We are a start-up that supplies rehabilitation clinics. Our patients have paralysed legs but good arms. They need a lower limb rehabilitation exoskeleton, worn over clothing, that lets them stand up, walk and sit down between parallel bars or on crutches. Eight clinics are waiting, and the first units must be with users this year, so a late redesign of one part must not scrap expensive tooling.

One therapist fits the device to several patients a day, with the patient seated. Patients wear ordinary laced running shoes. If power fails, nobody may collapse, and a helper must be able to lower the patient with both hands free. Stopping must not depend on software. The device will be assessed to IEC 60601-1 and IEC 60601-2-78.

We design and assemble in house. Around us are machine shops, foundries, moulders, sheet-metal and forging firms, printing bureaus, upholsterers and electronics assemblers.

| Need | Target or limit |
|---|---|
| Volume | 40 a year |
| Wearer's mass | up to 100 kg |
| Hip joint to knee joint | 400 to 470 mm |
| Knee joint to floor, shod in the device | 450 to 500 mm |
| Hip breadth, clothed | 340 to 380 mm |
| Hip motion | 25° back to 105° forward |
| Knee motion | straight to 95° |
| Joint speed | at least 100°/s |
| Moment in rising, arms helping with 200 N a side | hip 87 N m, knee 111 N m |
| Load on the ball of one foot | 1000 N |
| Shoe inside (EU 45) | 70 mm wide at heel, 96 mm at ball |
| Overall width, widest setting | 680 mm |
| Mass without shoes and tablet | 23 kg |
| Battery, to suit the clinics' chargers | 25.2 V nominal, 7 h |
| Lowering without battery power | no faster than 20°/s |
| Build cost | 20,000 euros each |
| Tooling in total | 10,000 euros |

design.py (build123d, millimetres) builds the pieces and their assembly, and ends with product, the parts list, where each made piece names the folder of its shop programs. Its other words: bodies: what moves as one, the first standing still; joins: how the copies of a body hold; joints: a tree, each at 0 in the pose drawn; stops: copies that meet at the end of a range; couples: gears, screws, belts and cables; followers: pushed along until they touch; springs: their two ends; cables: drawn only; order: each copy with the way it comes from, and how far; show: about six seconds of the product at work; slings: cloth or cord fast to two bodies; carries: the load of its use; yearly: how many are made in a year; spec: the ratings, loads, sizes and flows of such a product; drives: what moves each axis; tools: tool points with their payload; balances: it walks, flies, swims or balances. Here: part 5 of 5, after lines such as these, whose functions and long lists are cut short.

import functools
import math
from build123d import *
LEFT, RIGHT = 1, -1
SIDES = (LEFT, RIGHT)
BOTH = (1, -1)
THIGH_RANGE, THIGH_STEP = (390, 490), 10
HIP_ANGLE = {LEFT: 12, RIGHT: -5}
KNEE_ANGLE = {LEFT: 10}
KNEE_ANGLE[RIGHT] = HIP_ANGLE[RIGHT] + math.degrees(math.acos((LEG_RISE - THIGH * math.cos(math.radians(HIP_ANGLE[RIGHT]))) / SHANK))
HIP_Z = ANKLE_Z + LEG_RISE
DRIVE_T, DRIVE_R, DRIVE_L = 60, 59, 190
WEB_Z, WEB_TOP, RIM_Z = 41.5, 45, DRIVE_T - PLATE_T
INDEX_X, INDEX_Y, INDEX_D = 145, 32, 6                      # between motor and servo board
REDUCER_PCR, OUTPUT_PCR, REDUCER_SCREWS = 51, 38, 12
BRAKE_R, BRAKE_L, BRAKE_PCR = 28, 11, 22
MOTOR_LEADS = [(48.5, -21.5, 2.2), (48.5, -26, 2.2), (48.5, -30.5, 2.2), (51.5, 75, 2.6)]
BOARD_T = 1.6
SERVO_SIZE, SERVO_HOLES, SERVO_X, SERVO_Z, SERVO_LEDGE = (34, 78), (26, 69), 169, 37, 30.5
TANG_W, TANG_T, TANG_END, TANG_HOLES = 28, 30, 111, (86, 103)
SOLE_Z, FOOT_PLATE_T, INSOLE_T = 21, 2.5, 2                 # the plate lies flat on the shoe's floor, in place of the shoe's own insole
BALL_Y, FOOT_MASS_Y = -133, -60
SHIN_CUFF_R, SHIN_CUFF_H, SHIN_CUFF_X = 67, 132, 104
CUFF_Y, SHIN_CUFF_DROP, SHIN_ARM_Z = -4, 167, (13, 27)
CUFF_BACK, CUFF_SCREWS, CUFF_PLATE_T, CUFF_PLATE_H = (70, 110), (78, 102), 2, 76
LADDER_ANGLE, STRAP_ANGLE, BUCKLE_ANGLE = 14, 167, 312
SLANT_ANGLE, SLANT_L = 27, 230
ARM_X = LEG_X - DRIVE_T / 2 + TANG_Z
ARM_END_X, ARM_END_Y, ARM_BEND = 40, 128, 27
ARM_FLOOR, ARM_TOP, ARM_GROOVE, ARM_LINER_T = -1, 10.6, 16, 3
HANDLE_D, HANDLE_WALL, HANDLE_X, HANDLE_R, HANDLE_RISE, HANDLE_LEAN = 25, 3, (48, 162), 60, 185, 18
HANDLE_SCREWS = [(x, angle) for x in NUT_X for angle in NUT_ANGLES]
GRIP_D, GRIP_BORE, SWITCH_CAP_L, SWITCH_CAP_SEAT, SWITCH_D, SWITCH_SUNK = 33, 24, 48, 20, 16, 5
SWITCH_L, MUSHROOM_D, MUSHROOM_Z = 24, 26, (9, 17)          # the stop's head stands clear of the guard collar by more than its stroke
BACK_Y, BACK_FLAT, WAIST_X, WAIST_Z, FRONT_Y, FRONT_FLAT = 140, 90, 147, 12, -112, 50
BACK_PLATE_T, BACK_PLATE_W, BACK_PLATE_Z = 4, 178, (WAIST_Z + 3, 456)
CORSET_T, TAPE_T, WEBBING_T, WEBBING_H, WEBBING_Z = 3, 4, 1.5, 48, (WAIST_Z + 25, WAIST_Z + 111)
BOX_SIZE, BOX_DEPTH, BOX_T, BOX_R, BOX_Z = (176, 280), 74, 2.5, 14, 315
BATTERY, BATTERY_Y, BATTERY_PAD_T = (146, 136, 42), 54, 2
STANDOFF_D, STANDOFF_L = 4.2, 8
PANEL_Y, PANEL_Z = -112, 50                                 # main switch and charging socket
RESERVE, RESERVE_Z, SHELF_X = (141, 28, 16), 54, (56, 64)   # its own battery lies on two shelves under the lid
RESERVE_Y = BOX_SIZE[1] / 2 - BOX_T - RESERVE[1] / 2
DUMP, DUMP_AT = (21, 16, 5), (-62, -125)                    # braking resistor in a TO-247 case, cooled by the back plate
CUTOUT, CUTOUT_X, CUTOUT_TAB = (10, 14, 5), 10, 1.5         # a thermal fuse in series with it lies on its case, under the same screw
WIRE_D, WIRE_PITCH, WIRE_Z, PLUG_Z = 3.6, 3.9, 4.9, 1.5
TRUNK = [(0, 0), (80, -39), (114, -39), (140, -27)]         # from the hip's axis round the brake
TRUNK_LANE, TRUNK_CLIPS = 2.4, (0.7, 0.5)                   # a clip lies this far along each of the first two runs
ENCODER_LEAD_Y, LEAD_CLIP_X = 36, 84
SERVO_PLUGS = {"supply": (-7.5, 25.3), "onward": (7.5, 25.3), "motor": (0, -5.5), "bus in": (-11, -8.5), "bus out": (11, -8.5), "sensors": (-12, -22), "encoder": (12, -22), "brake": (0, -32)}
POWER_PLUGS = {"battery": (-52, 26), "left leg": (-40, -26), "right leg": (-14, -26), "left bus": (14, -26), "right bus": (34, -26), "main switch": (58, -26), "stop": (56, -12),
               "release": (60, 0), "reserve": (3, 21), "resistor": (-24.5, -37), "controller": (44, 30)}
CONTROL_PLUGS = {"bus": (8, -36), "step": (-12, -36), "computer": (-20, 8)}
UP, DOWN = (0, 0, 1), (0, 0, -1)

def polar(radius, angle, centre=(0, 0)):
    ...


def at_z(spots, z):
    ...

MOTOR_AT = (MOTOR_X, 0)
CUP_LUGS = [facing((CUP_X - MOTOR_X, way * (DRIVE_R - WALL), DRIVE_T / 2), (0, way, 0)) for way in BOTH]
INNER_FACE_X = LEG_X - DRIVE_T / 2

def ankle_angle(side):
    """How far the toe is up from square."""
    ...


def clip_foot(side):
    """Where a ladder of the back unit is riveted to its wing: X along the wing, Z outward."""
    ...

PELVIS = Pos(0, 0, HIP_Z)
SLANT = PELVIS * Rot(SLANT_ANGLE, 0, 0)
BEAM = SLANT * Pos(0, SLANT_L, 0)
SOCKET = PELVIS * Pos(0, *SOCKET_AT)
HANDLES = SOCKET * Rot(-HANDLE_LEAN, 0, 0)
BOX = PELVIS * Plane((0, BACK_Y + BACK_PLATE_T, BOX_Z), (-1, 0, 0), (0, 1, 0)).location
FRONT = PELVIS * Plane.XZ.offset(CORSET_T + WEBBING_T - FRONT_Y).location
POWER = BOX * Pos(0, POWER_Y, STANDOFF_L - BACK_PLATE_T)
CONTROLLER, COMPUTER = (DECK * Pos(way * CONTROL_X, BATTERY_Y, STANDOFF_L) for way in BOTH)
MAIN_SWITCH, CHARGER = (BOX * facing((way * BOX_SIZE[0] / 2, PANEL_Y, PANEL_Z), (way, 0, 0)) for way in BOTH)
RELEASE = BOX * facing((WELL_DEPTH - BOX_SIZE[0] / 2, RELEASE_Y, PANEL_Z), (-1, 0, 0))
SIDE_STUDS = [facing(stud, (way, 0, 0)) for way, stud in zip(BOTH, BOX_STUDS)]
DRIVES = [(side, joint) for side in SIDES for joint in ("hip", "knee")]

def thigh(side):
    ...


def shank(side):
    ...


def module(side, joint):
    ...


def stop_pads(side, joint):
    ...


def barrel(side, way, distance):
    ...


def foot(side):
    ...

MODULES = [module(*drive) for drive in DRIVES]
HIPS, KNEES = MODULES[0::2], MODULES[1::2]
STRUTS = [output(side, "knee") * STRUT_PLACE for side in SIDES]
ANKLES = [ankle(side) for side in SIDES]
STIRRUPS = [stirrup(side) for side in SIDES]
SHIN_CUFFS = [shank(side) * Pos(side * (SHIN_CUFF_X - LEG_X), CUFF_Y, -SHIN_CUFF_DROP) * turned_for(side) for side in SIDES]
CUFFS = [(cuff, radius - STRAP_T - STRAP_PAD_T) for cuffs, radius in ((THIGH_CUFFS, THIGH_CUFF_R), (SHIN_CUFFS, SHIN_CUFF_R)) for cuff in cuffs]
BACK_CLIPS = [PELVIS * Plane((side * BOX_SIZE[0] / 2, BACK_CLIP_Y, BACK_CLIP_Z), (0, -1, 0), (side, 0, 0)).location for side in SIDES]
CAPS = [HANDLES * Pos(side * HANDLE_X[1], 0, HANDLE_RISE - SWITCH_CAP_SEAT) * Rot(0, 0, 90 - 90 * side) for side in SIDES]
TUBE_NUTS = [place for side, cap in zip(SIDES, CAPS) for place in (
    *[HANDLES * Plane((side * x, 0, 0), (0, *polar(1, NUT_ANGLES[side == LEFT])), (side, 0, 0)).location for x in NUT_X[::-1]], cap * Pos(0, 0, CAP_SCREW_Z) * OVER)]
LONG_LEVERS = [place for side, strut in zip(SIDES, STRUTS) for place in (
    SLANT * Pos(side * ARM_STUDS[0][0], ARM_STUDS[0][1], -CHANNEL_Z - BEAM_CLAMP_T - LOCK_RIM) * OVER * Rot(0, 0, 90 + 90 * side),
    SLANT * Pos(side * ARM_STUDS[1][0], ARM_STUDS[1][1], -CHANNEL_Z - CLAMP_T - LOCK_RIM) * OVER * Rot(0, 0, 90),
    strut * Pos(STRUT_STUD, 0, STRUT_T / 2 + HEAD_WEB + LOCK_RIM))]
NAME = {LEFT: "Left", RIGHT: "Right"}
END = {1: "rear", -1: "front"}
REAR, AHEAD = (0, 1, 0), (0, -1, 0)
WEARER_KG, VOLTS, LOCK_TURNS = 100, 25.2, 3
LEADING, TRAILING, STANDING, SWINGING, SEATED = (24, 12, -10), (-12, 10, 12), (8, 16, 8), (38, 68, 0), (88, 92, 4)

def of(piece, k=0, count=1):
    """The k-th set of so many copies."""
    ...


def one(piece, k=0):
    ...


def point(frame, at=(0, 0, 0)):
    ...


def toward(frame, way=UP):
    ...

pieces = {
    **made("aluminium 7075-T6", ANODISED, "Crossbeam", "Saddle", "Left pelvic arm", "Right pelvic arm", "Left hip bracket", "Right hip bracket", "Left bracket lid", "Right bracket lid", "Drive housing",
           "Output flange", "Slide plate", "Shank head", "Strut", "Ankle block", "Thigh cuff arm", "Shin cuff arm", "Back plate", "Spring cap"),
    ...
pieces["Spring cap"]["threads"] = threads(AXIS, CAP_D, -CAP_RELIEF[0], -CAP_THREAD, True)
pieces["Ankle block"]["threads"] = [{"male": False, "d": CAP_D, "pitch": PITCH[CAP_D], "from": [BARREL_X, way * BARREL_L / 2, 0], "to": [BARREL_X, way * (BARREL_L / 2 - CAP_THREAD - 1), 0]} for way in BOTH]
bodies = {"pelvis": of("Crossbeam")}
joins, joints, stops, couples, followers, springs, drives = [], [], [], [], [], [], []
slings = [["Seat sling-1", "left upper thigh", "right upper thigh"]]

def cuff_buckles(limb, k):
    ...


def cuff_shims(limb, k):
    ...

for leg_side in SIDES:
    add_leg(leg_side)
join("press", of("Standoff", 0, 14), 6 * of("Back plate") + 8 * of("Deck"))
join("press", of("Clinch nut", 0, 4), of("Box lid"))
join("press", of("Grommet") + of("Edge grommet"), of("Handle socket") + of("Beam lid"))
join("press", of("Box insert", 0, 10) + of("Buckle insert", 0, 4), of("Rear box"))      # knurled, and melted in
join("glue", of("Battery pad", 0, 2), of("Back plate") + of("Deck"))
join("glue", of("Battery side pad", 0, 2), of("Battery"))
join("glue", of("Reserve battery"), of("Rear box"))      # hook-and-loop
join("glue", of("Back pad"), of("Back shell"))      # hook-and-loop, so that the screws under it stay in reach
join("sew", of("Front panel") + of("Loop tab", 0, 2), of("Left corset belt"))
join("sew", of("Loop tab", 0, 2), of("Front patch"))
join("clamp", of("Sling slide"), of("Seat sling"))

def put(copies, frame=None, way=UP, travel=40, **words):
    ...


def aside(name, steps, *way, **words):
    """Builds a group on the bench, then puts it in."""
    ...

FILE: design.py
def drive_steps(side, joint):
    n, k = DRIVES.index((side, joint)), SIDES.index(side)
    at, name = MODULES[n], f"{NAME[side].lower()} {joint}"
    bearings = [[one("Input bearing inner ring", 2 * n + i), one("Input bearing outer ring", 2 * n + i)] for i in range(2)]
    return [
        put(of("Drive housing", n)), put(bearings[1], at, DOWN, 50), put(of("Lip seal", n), at, DOWN, 50),
        *aside(f"{name} reducer", [put([one(piece, n) for piece in ("Flexspline", "Crossed-roller ring", "Circular spline", "Wave generator")]), put(of("Input shaft", n), at),
                                   put(of("Wave screw", n, 4), at), put(bearings[0], at, DOWN), put(of("Housing O-ring", n), at)], at, DOWN, 60),
        put(of("Reducer screw", n, REDUCER_SCREWS), at),
        *aside(f"{name} output", [put(of("Output flange", n)), put(of("Wave washer", n), at), put(of("Flange O-ring", n), at), put(of("Encoder ring", n), at, DOWN)], at, DOWN),
        put(of("Output screw", n, REDUCER_SCREWS), at, DOWN), *[put(of("Cable shield", k), at, DOWN)] * (joint == "hip"),
        *aside(f"{name} stop", [put(of(f"{joint.title()} stop ring", k))] + [put([pad], place, UP, 8) for pad, place in zip(of("Stop pad", n, 2), stop_pads(side, joint))], at, DOWN),
        put(of("Stop screw", n, 4), at, DOWN), put(of("Shutter", n), at, DOWN),
        put(of("Motor stator", n) + of("Motor rotor", n), at, DOWN, 60), put(of("Motor screw", n, 3), at),
        *aside(f"{name} rotor guard", [put(of("Rotor guard", n))] + [put([copy], at * lug) for copy, lug in zip(of("Rotor guard insert", n, 2), CUP_LUGS)], at, DOWN),
        *[put([copy], at * lug) for copy, lug in zip(of("Rotor guard screw", n, 2), CUP_LUGS)],
        put(of("Key", n, 2), at), put(of("Motor pulley", n), at), put(of("Belt", n), at), put(of("Input pulley", n), at),
        put(of("Pulley washer", n, 2), at), put(of("Pulley screw", n, 2), at),
        *aside(f"{name} tensioner", [put(of("Tensioner post", n)), put(of("Roller inner ring", n) + of("Roller outer ring", n), at, DOWN)], at),
        put(of("Tensioner screw", n), at),
        put(of("Servo board", n), at, DOWN, 50), put(of("Servo screw", n, 4), at, DOWN, 50),
        put(of("Outer plate", n), at), put(of("Outer plate screw", n, 8), at)]


def closing_steps(side, joint):
    n, k = DRIVES.index((side, joint)), SIDES.index(side)
    at, clips = MODULES[n], of("Lead clip", n) + of("Harness clip", k, 2) * (joint == "hip")
    plate = [put(of("Inner plate", n)), put(of("Encoder head", n), at), put(of("Encoder screw", n, 2), at, DOWN), put(clips, at),
             put(of("Brake", n) + of("Brake disc", n), at), put(of("Brake screw", n, 3), at, DOWN)]
    return [*aside(f"{NAME[side].lower()} {joint} inner plate", plate, at, DOWN), put(of("Inner plate screw", n, 4), at, DOWN)]


def cuff_steps(limb, k):
    n = k + 2 * (limb == "Shin")
    at, name = CUFFS[n][0], f"{NAME[SIDES[k]]} {limb} cuff".lower()
    outward = lambda angle: (*polar(1, angle), 0)
    steps = [put(of(f"{limb} cuff arm", k)), put(of(f"{limb} cuff shell", k), at, AHEAD, 80), put(of(f"{limb} cuff plate", k), at, AHEAD, 80)]
    steps += [put([screw], at, outward(angle + 180)) for screw, angle in zip(of("Cuff screw", n, 2), CUFF_SCREWS)]
    for i, way in enumerate((UP, DOWN)):
        j = 2 * k + i
        riveted = (of(f"{limb} buckle tab", j), [cuff_buckles(limb, k)[i]], of("Buckle rivet", 2 * n + i, 2))
        steps += aside(f"{name} strap {i + 1}", [put(of(f"{limb} strap", j)), *[put(copies, at, outward(BUCKLE_ANGLE)) for copies in riveted], put(of(f"{limb} strap pad", j), at, outward(BUCKLE_ANGLE + 160), 110)], at, way, 80)
        steps += [put(of("Strap nut", 2 * n + i), at, outward(STRAP_ANGLE + 180)), put(of("Strap screw", 2 * n + i), at, outward(STRAP_ANGLE)), put(of(f"{limb} ladder", j), in_place="threaded")]
        steps += [put(of(piece, 2 * n + i), at, outward(LADDER_ANGLE)) for piece in ("Ladder washer", "Ladder rivet")]
    steps.append(put(of(f"{limb} cuff liner", k), at, UP, 160))
    return [*aside(name, steps, at, REAR, 200), *[put([shim], at, REAR) for shim in cuff_shims(limb, k)], put(of(f"{limb} arm screw", k, 2), at, REAR, 50)]


def thigh_steps(side):
    k, Side, leg = SIDES.index(side), NAME[side], NAME[side].lower()
    at = HIPS[k]
    return [
        *aside(f"{leg} hip drive", drive_steps(side, "hip")),
        put(of("Slide plate", 2 * k), at), put(of("Slide screw", 2 * k, 4), at),
        *aside(f"{leg} knee drive", drive_steps(side, "knee"), thigh(side), DOWN, 140),
        put(of("Guide screw", 2 * k, 4), at),
        # both drives lie open: the leg's harness and the leads from hip to knee are plugged in and laid before the plates go on
        *closing_steps(side, "hip"), *closing_steps(side, "knee"),
        put(of("Slide plate", 2 * k + 1), at, DOWN), put(of("Slide screw", 2 * k + 1, 4), at, DOWN), put(of("Guide screw", 2 * k + 1, 4), at, DOWN),
        put(of("Lower inner cover", k), at, DOWN, 60), put([f"{Side} lower cover-1"], at, UP, 80), put(of("Lower cover screw", k, 2), thigh(side), REAR),
        put([f"{Side} upper cover-1"], at, UP, 80), put(of("Upper cover screw", k, 2), at), put([f"{Side} inner cover-1"], at, DOWN), put(of("Inner cover screw", k), at, DOWN),
        *[put(of("Thigh clamp stud", 2 * k + i) + of("Thigh cam lever", 2 * k + i), at) for i in range(2)], put(of("Index pin", k), at, UP, 90)]


def shank_steps(side):
    k, Side, leg = SIDES.index(side), NAME[side], NAME[side].lower()
    at = ANKLES[k]
    sole = [put(of("Right foot bracket" if k else "Foot bracket")), put(of("Ankle bush", 2 * k), at), put(of("Ankle bush", 2 * k + 1), at, DOWN),
            put([f"{Side} foot plate-1"], foot(side), DOWN, 15), put(of("Foot screw", k, 3), foot(side)), *[put(of(piece, k), foot(side), UP, 30) for piece in ("Insole filler", "Insole")]]
    strut = [put(of("Ankle block", k)), put(of("Strut", k), STRUTS[k], (-1, 0, 0)), put(of("Block screw", 2 * k, 2), at, REAR), put(of("Block screw", 2 * k + 1, 2), at, AHEAD),
             *aside(f"{leg} foot plate", sole, STIRRUPS[k], (1, 0, 0), 60), put(of("Ankle pin", k), at, DOWN), put(of("Pin washer", k), at), put(of("Pin screw", k), at), put(of("Ankle pad", k), at, DOWN)]
    for i, way in enumerate(BOTH):
        strut += [put([copy], barrel(side, way, 0), UP, 50) for copy in (one("Plunger", 2 * k + i), f"{Side} {END[way]} spring-1", one("Spring cap", 2 * k + i))]
    return [put(of("Shank head", k)), put(of("Keeper", k), STRUTS[k], DOWN), put(of("Keeper screw", k, 4), STRUTS[k], DOWN),
            *aside(f"{leg} ankle", strut, STRUTS[k], (1, 0, 0), 110), *lever_step(3 * k + 2)]


def lever_step(n):
    return [put(of("Lock collar", n), LONG_LEVERS[n]), put(of("Clamp stud", n) + of("Cam lever", n), LONG_LEVERS[n])]


def leg_steps(side):
    k, Side, leg = SIDES.index(side), NAME[side], NAME[side].lower()
    return [
        *aside(f"{leg} leg", [
            *aside(f"{leg} thigh", thigh_steps(side)),
            put([f"{Side} hip bracket-1"], SLANT, REAR), put(of("Hip dowel", k, 2), SLANT), put(of("Hip screw", k, 2), SLANT),
            put([f"{Side} bracket lid-1"], SLANT, DOWN, 20), put(of("Bracket lid screw", k, 6), SLANT, DOWN, 20),
            # the harness is laid in the bracket's duct before its lid, and in the arm's groove before its liner
            *aside(f"{leg} arm", [put([f"{Side} pelvic arm-1"]), put([f"{Side} arm liner-1"], SLANT), put(of("Liner screw", k, 3), SLANT)], SLANT, REAR, 80), *lever_step(3 * k + 1),
            put([f"{Side} hip gaiter-1"], thigh(side), (0, -0.6, 0.8), 80), put([f"{Side} hip hood-1"], SLANT, (0, 0.8, 0.6), 80), put(of("Hood screw", k, 2), SLANT), put(of("Hood tie", k), SLANT),
            *aside(f"{leg} lower leg", shank_steps(side), shank(side), DOWN, 50), put(of("Shank dowel", k, 2), shank(side), AHEAD, 50), put(of("Shank screw", k, 2), shank(side), AHEAD, 50),
            put([f"{Side} knee guard-1"], shank(side), AHEAD, 130), put(of("Guard screw", k, 2), KNEES[k], UP, 50),
            *[put([f"{Side} {piece}-1"], shank(side), REAR, 80) for piece in ("gaiter skirt", "knee gaiter")],
            *cuff_steps("Thigh", k), *cuff_steps("Shin", k)], SLANT, (side, 0, 0), 220),
        # the leg's two plugs go ahead of its arm through the crossbeam and up to the power board; a leg comes off the same way
        *lever_step(3 * k), put([f"{Side} shoe-1"], in_place="tied")]      # the shoe is pulled over the plate, and is firm once laced on the wearer's foot


def handle_steps(side):
    k, Side = SIDES.index(side), NAME[side]
    nuts = [put(of(piece, n), TUBE_NUTS[n], DOWN) for n in range(3 * k, 3 * k + 3) for piece in ("Tube nut", "Cable bush")]
    return [
        *aside(f"{Side.lower()} handle", [put([f"{Side} handle-1"]), *nuts, put(of("Grip", k), along=f"{Side} handle-1"), put(of("Switch cap", k), CAPS[k]), put(of("Switch cap screw", k), CAPS[k], (1, 0, 0)),
                                          put(of("Step button" if k else "Stop button"), CAPS[k])], HANDLES, (side, 0, 0), 50),
        *[put(of("Handle screw", k, 4)[i::2], HANDLES, (0, *polar(1, HANDLE_SCREWS[i][1])), 10) for i in range(2)]]


def corset_steps(side):
    k, outward = SIDES.index(side), (side, 0, 0)
    return [put(of("Corset strap", k, 2), in_place="threaded"), put(of("Hook tape", 2 * k), PELVIS, DOWN, 60), put(of("Hook tape", 2 * k + 1), PELVIS, UP, 60),
            put(of("Hip flap", k), PELVIS, outward), put(of("Waist ladder", k), PELVIS, outward, 70)]


back_unit_steps = [
    put(of("Back plate")), put(of("Standoff", 0, 6), BOX, DOWN), put(of("Power board"), BOX), put(of("Board screw", 0, 6), BOX),
    put(of("Braking resistor"), BOX), put(of("Thermal fuse"), BOX), put(of("Resistor screw"), BOX), put(of("Deck spacer", 0, 4), BOX), put(of("Battery pad"), BOX),
    *aside("battery", [put(of("Battery")), *[put(of("Battery side pad", k), BOX, (way, 0, 0)) for k, way in enumerate(BOTH)]], BOX, UP, 60),
    *aside("deck", [put(of("Deck")), put(of("Standoff", 0, 14)[6:], BOX, DOWN), put(of("Battery pad", 1), BOX, DOWN), put(of("Controller board") + of("Computer"), BOX), put(of("Board screw", 0, 14)[6:], BOX)], BOX),
    put(of("Deck screw", 0, 4), BOX), put(of("Back buckle", 1, 2), BOX), put(of("Buckle screw", 1, 4), BOX)]
box_steps = [
    put(of("Rear box")), put(of("Box insert", 0, 4), BOX, DOWN), put(of("Box insert", 1, 4), BOX),
    put(of("Main switch"), MAIN_SWITCH), put(of("Switch nut"), MAIN_SWITCH, DOWN), put(of("Charging socket"), CHARGER), put(of("Socket nut"), CHARGER, DOWN),
    put(of("Release button"), RELEASE), put(of("Switch nut", 1), RELEASE, DOWN),
    *[put([copy], BOX * place) for k, place in enumerate(SIDE_STUDS) for copy in (one("Box insert", 8 + k), one("Box side screw", k))],
    *[put(copies, BACK_CLIPS[k]) for k in range(2) for copies in (of("Buckle insert", k, 2), of("Back buckle", k), of("Buckle screw", k, 2))]]
shell_steps = [put(of("Back shell")), *[put(of(piece, k), clip_foot(side).location) for k, side in enumerate(SIDES) for piece in ("Back ladder", "Wing rivet")]]
order = [
    put(of("Crossbeam")), put(of("Beam lid"), BEAM), put(of("Beam lid screw", 0, 8) + of("Edge grommet"), BEAM), put(of("Saddle", 0, 2), BEAM), put(of("Saddle screw", 0, 4), BEAM, DOWN, 50),
    put(of("Handle socket"), PELVIS, (1, 0, 0), 240), put(of("Socket screw", 0, 2) + of("Grommet"), PELVIS), *handle_steps(LEFT), *handle_steps(RIGHT),
    *aside("back unit", back_unit_steps, PELVIS, AHEAD, 90), put(of("Back plate screw", 0, 4), PELVIS, AHEAD),
    *aside("rear box", box_steps, BOX, UP, 90), *aside("back shell", shell_steps, PELVIS, AHEAD, 70), put(of("Shell washer", 0, 2), PELVIS, AHEAD),
    put(of("Box screw", 0, 4) + of("Shell screw", 0, 2), PELVIS, AHEAD),
    put(of("Back pad"), PELVIS, AHEAD, 160), *[put([f"{NAME[side]} corset belt-1"], PELVIS, (side, 0, 0), 160) for side in SIDES], put(of("Front panel"), PELVIS, UP, 220),
    *aside("corset front", [put(of("Front patch")), put(of("Wire loop", 0, 4), FRONT), put(of("Loop tab", 0, 2), in_place="threaded")], FRONT), *corset_steps(LEFT), *corset_steps(RIGHT),
    *leg_steps(LEFT), *leg_steps(RIGHT),
    *[put(of(piece, k), HIPS[k], DOWN) for k in range(2) for piece in ("Sling sleeve", "Sling anchor", "Sling washer", "Sling screw")],
    put(of("Seat sling"), in_place="threaded"), put(of("Sling slide"), along="Seat sling-1"),
    put(of("Reserve battery"), BOX), *aside("box lid", [put(of("Box lid")), put(of("Clinch nut", 0, 4), BOX, DOWN)], BOX), put(of("Box lid screw", 0, 4), BOX),
    put(of("Tablet"), BOX), put(of("Tablet holder", 0, 2), BOX), put(of("Holder screw", 0, 4), BOX)]


# ---------------------------------------------------------------- harness
# Rails
#   VBAT   battery, 25.2 V (29.4 full), 60 A: battery leads to the power board's three fuses. Charged through the charging socket, 3 A.
#   VMOT   one for each leg, 25.2 V, 9 A rated and 18 A in rising: VBAT through a 20 A fuse and a relay, over two 2.5 mm2 wires to the hip's
#          servo board and on to the knee's. Each servo board's bridge gives its motor 7 A rated, 17 A peak, over three phase wires.
#          The motor plugs are MR30, 30 A peak. Braking returns to the battery; if relay, fuse or pack is open, a chopper that feeds on
#          either VMOT holds it to 32 V with the braking resistor, 6.8 A (resistor leads). If the chopper sticks on, the controller sees it and
#          opens the relays; failing that, the thermal fuse on the resistor opens.
#   VKEY   VBAT through a 3 A fuse and the main switch: feeds the 5 V converter and, through the stop button's two NC contacts, the release's
#          NC contact and the controller's enable transistor, the relay coils and VBRAKE. The stop button so cuts the motors and closes
#          all four brakes without software.
#   VBRAKE 1 A, a core of each bus cable, which no motor can hold up.
#   RELEASE  1 A: the battery, ahead of the main switch, or else the reserve battery (27 V, own fuse), through the NO contacts of the latched
#          stop button and the turned release; both stay set, so the helpers' hands are free. It feeds VBRAKE and a core of each bus cable.
#          On each servo board that core alone, without processor or converter, shorts the motor's three phases and then lifts its brake.
#          The motors so act as dampers of 475 N m s: 111 N m lowers a joint at 13.4 degrees a second at most, with 10 A in the windings.
#   +5V    converter on the power board, 2 A: controller and computer. Each servo board makes its own for its logic, the motor's Hall
#          sensors and encoder (sensor lead) and the output encoder (encoder lead); after a stop the bus cable (5 V, ground, CAN, VBRAKE, RELEASE) feeds these.
# Each brake, 0.25 A to lift and 1.5 W to hold, has a switched output on its servo board (brake lead). The step button goes to an input of the controller.

def via(body, frame, *spots):
    return [(body, Vector(point(frame, at))) for at in spots]


def lead(diameter, colour, stations):
    """A cable through corner points; each corner is a bend of as much radius as its two runs leave, to five diameters."""
    runs = [b - a for (_, a), (_, b) in zip(stations, stations[1:])]
    turns = [0] + [math.tan(math.radians(a.get_angle(b)) / 2) for a, b in zip(runs, runs[1:])] + [0]
    room = [0.97 * run.length / max(turns[i] + turns[i + 1], 1e-6) for i, run in enumerate(runs)]
    cut = [0] + [turn * min(5 * diameter, a, b) for turn, a, b in zip(turns[1:], room, room[1:])] + [0]
    through = []
    for i, run in enumerate(runs):
        way = run.normalized()
        ends = [(stations[i][0], stations[i][1] + way * cut[i]), (stations[i + 1][0], stations[i + 1][1] - way * cut[i + 1])]
        through += [[body, [round(v, 2) for v in at], [round(v, 4) for v in way]] for body, at in ends]
    return {"d": diameter, "finish": f"{colour} rubber", "through": through}


def abreast(spots, left):
    """A line beside the given one, in plan."""
    normals = [(Vector(b) - Vector(a)).normalized().rotate(Axis.Z, 90) for a, b in zip(spots, spots[1:])]
    moved = [Vector(at) + (a + b) * (left / (1 + a.dot(b))) for at, a, b in zip(spots, normals[:1] + normals, normals + normals[-1:])]
    return [(at.X, at.Y) for at in moved]


def servo_plug(name, z, along=0):
    """Up from the cable layer into a plug of the servo board."""
    x, y = SERVO_PLUGS[name]
    return [(SERVO_X + x + along, -y, height) for height in (z, SERVO_Z - BOARD_T - PLUG_Z)]


def board_plug(plugs, name, z, along=0):
    x, y = plugs[name]
    return [(x + along, y, height) for height in (z, BOARD_T + PLUG_Z)]

def leg_cables(side):
    k, leg = SIDES.index(side), NAME[side].lower()
    upper, lower, found = f"{leg} upper thigh", f"{leg} lower thigh", []
    for i, colour in enumerate(("red", "black", "grey")):
        step, pole = (i - 1) * WIRE_PITCH, (2.5, -2.5, 0)[i]
        lane, tier, x, arch = TRUNK_LANE + step, (ARM_FLOOR + ARM_TOP) / 2 + step, side * (7 + step), BOX_DEPTH - 14 + 4 * side
        source, inlet, outlet = (f"{leg} bus", "bus in", "bus out") if i == 2 else (f"{leg} leg", "supply", "onward")
        tang = polar(40, side * (90 + SLANT_ANGLE + HIP_ANGLE[side]))
        # an arch in the rear box gives the 50 that width and depth take
        found.append(lead(WIRE_D, colour, [
            *via("pelvis", POWER, *board_plug(POWER_PLUGS, source, arch - STANDOFF_L + BACK_PLATE_T, pole)[::-1]),
            *via("pelvis", BOX, (-x - side * 17, -128, arch), (-x, -128, 12), (-x, -180, 12)),
            *via("pelvis", BEAM, (x, -7, 23), (x, -4, tier)),
            *via(f"{leg} pelvic arm", SLANT, (side * (ARM_X - 5), SLANT_L - 4, tier), (side * (ARM_X - 5), ARM_END_Y + 16, tier)),
            *via(f"{leg} hip bracket", SLANT, (side * (INNER_FACE_X + WIRE_Z), TANG_END + 6, tier)),
            *via(upper, HIPS[k], *at_z(abreast([tang, *TRUNK], -side * lane)[1:], WIRE_Z), *servo_plug(inlet, WIRE_Z + 3, pole))]))
        # one turn round the thigh's axis lies flat between the drives at the shortest setting, and draws out to a helix at the longest
        low, middle, wide = WIRE_Z + WIRE_PITCH + step, THIGH_RANGE[0] / 2, DRIVE_R - 10 - step
        half_turn = [(middle, 21 if i == 2 else 12, low), (middle, wide, low), (middle, wide, DRIVE_T - low)]
        found.append(lead(WIRE_D, colour, [*via(upper, HIPS[k], *servo_plug(outlet, low, pole)[::-1], *half_turn), *via(lower, KNEES[k], *half_turn[::-1], *servo_plug(inlet, low, pole))]))
    return found


def drive_cables(side, joint):
    body, at = f"{NAME[side].lower()} {'upper' if joint == 'hip' else 'lower'} thigh", module(side, joint)
    from_motor = lambda k, z: [(*polar(*MOTOR_LEADS[k][:2], MOTOR_AT), height) for height in (WEB_Z - 4, z)]
    past_pin = (INDEX_X - 8, INDEX_Y - 10)
    found = [lead(2.2, colour, via(body, at, *from_motor(i + 1, 13 - 2 * i), *servo_plug("motor", 13 - 2 * i, 4 * i))) for i, colour in zip((-1, 0, 1), ("yellow", "green", "blue"))]
    found.append(lead(2.6, "grey", via(body, at, *from_motor(3, 8), (*past_pin, 8), *servo_plug("sensors", 8))))
    found.append(lead(2.4, "black", via(body, at, (*polar(30, 42), WIRE_Z), (60, ENCODER_LEAD_Y, WIRE_Z), (116, ENCODER_LEAD_Y, WIRE_Z), (*past_pin, WIRE_Z), *servo_plug("encoder", WIRE_Z))))
    found += [lead(1.4, colour, via(body, at, (*polar(BRAKE_R, 35 + 4 * i, MOTOR_AT), 11), *servo_plug("brake", 11, 2 * i - 1))) for i, colour in enumerate(("red", "black"))]
    return found


def handle_cable(side, end):
    bend = [(side * x, 0, z) for x, z in (polar(HANDLE_R, angle, (HANDLE_X[1] - HANDLE_R, HANDLE_R)) for angle in (0, -30, -60, -90))]
    return lead(3, "black", [*via("pelvis", CAPS[SIDES.index(side)], (0, 0, SWITCH_CAP_L - SWITCH_SUNK - SWITCH_L)), *via("pelvis", HANDLES, *bend, (side * HANDLE_X[0], 0, 0)),
                             *via("pelvis", SOCKET, (side * 2, 0, -4), (side * 2, 0, 48)), *end])


def in_box(frame, *spots):
    return via("pelvis", frame, *spots)


BATTERY_END, RESISTOR = BATTERY_Y - BATTERY[1] / 2, BOX * Pos(*DUMP_AT)
cables = [
    *[lead(4.2, colour, in_box(BOX, (POWER_PLUGS["battery"][0] + pole, BATTERY_END, 34)) + in_box(POWER, *board_plug(POWER_PLUGS, "battery", 29, pole))) for colour, pole in (("red", 3.6), ("black", -3.6))],
    *[lead(2, colour, in_box(CHARGER, (0, pole, -13), (0, pole, -24 - pole)) + in_box(BOX, (pole - 64, PANEL_Y + 12, 36), (pole - 64, BATTERY_END, 36))) for colour, pole in (("red", 1.2), ("black", -1.2))],
    *[lead(1.8, colour, in_box(BOX, (BOX_SIZE[0] / 2 - SWITCH_L, PANEL_Y + pole, PANEL_Z), (48 + pole, PANEL_Y + pole, PANEL_Z)) + in_box(POWER, *board_plug(POWER_PLUGS, "main switch", 25, pole)))
      for colour, pole in (("red", 1.25), ("orange", -1.25))],
    lead(3, "yellow", in_box(RELEASE, (0, 0, -SWITCH_L), (0, 0, -SWITCH_L - 22)) + in_box(POWER, *board_plug(POWER_PLUGS, "release", 28))),
    *[lead(1.8, colour, in_box(BOX, (POWER_PLUGS["reserve"][0] + pole, RESERVE_Y - RESERVE[1] / 2, RESERVE_Z + 4)) + in_box(POWER, *board_plug(POWER_PLUGS, "reserve", RESERVE_Z, pole)))
      for colour, pole in (("red", -1.25), ("black", 1.25))],
    lead(1.8, "white", in_box(RESISTOR, (DUMP[0] - 5, -5, 3), (DUMP[0] + 6, -5, 3), (DUMP[0] + 6, -5, 28)) + in_box(POWER, *board_plug(POWER_PLUGS, "resistor", 24, 2))),
    lead(1.8, "white", in_box(RESISTOR, (DUMP[0] - 5, 5, 3), (DUMP[0] + 2, 5, 3), (DUMP[0] + 2, 5, 17), (CUTOUT_X, 5, 17), (CUTOUT_X, 5, DUMP[2] + CUTOUT[2]))),
    lead(1.8, "white", in_box(RESISTOR, (CUTOUT_X, -5, DUMP[2] + CUTOUT[2]), (CUTOUT_X, -5, 28)) + in_box(POWER, *board_plug(POWER_PLUGS, "resistor", 24, -2))),
    lead(4, "grey", in_box(POWER, *board_plug(POWER_PLUGS, "controller", 64)[::-1]) + in_box(CONTROLLER, *board_plug(CONTROL_PLUGS, "bus", 17))),
    lead(3, "grey", in_box(CONTROLLER, *board_plug(CONTROL_PLUGS, "computer", 19)[::-1]) + in_box(COMPUTER, (24.5, 12, 19.3), (24.5, 12, BOARD_T + 8))),
    handle_cable(LEFT, in_box(POWER, *board_plug(POWER_PLUGS, "stop", 36))),
    handle_cable(RIGHT, in_box(BOX, (10, -40, 66)) + in_box(CONTROLLER, *board_plug(CONTROL_PLUGS, "step", 15))),
    *[cable for side in SIDES for cable in leg_cables(side)],
    *[cable for drive in DRIVES for cable in drive_cables(*drive)],
]


def stride(seconds, left, right):
    """One phase of the gait: hip, knee and ankle of each leg, from the straight stance."""
    move = {}
    for side, angles in zip(SIDES, (left, right)):
        for joint, angle, drawn in zip(("hip", "knee", "ankle"), angles, (HIP_ANGLE[side], KNEE_ANGLE[side], ankle_angle(side))):
            move[f"{NAME[side].lower()} {joint}"] = round(angle - drawn, 1)
    return {"move": move, "seconds": seconds}


product = {
    "name": "Lower-limb rehabilitation exoskeleton",
    "yearly": 40,
    "pieces": pieces,
    "bodies": bodies,
    "joins": joins,
    "joints": sorted(joints, key=lambda joint: "lever" in joint["name"]),
    "stops": stops,
    "couples": couples,
    "followers": followers,
    "springs": springs,
    "slings": slings,
    "drives": drives,
    "balances": True,      # it walks, but the wearer keeps the balance with crutches or bars; empty, it sits on its stool
    "tools": [{"on": "Back shell-1", "at": [0, BACK_Y, HIP_Z + WEBBING_Z[1]], "payload_kg": WEARER_KG},
              *[{"on": f"{NAME[side]} foot plate-1", "at": point(foot(side), (0, FOOT_MASS_Y, SOLE_Z)), "payload_kg": 0.06 * WEARER_KG} for side in SIDES]],
    "carries": [{"on": of("Insole", 0, 2), "newtons": 10 * WEARER_KG}],
    "cables": cables,
    "order": order,
    "show": [stride(0.9, STANDING, SWINGING), stride(0.8, TRAILING, LEADING), stride(0.9, SWINGING, STANDING), stride(0.8, LEADING, TRAILING), stride(1.5, SEATED, SEATED),
             stride(1.5, *[(HIP_ANGLE[side], KNEE_ANGLE[side], ankle_angle(side)) for side in SIDES])],
    "spec": {"grams": 23000 + 2 * 300 + 330, "volts": VOLTS, "run_hours": 7,
             "loads": [{"joint": "left hip", "newton_metres": 87}, {"joint": "left knee", "newton_metres": 111},
                       {"on": "Left foot plate-1", "newtons": 10 * WEARER_KG, "way": toward(foot(LEFT), UP), "at": point(foot(LEFT), (0, BALL_Y, SOLE_Z))},
                       {"on": "Shin cuff arm-1", "newtons": round(111_000 / SHIN_CUFF_DROP), "way": toward(SHIN_CUFFS[0], (0, 1, 0)), "at": point(SHIN_CUFFS[0], (0, SHIN_CUFF_R, 0))}]},
}
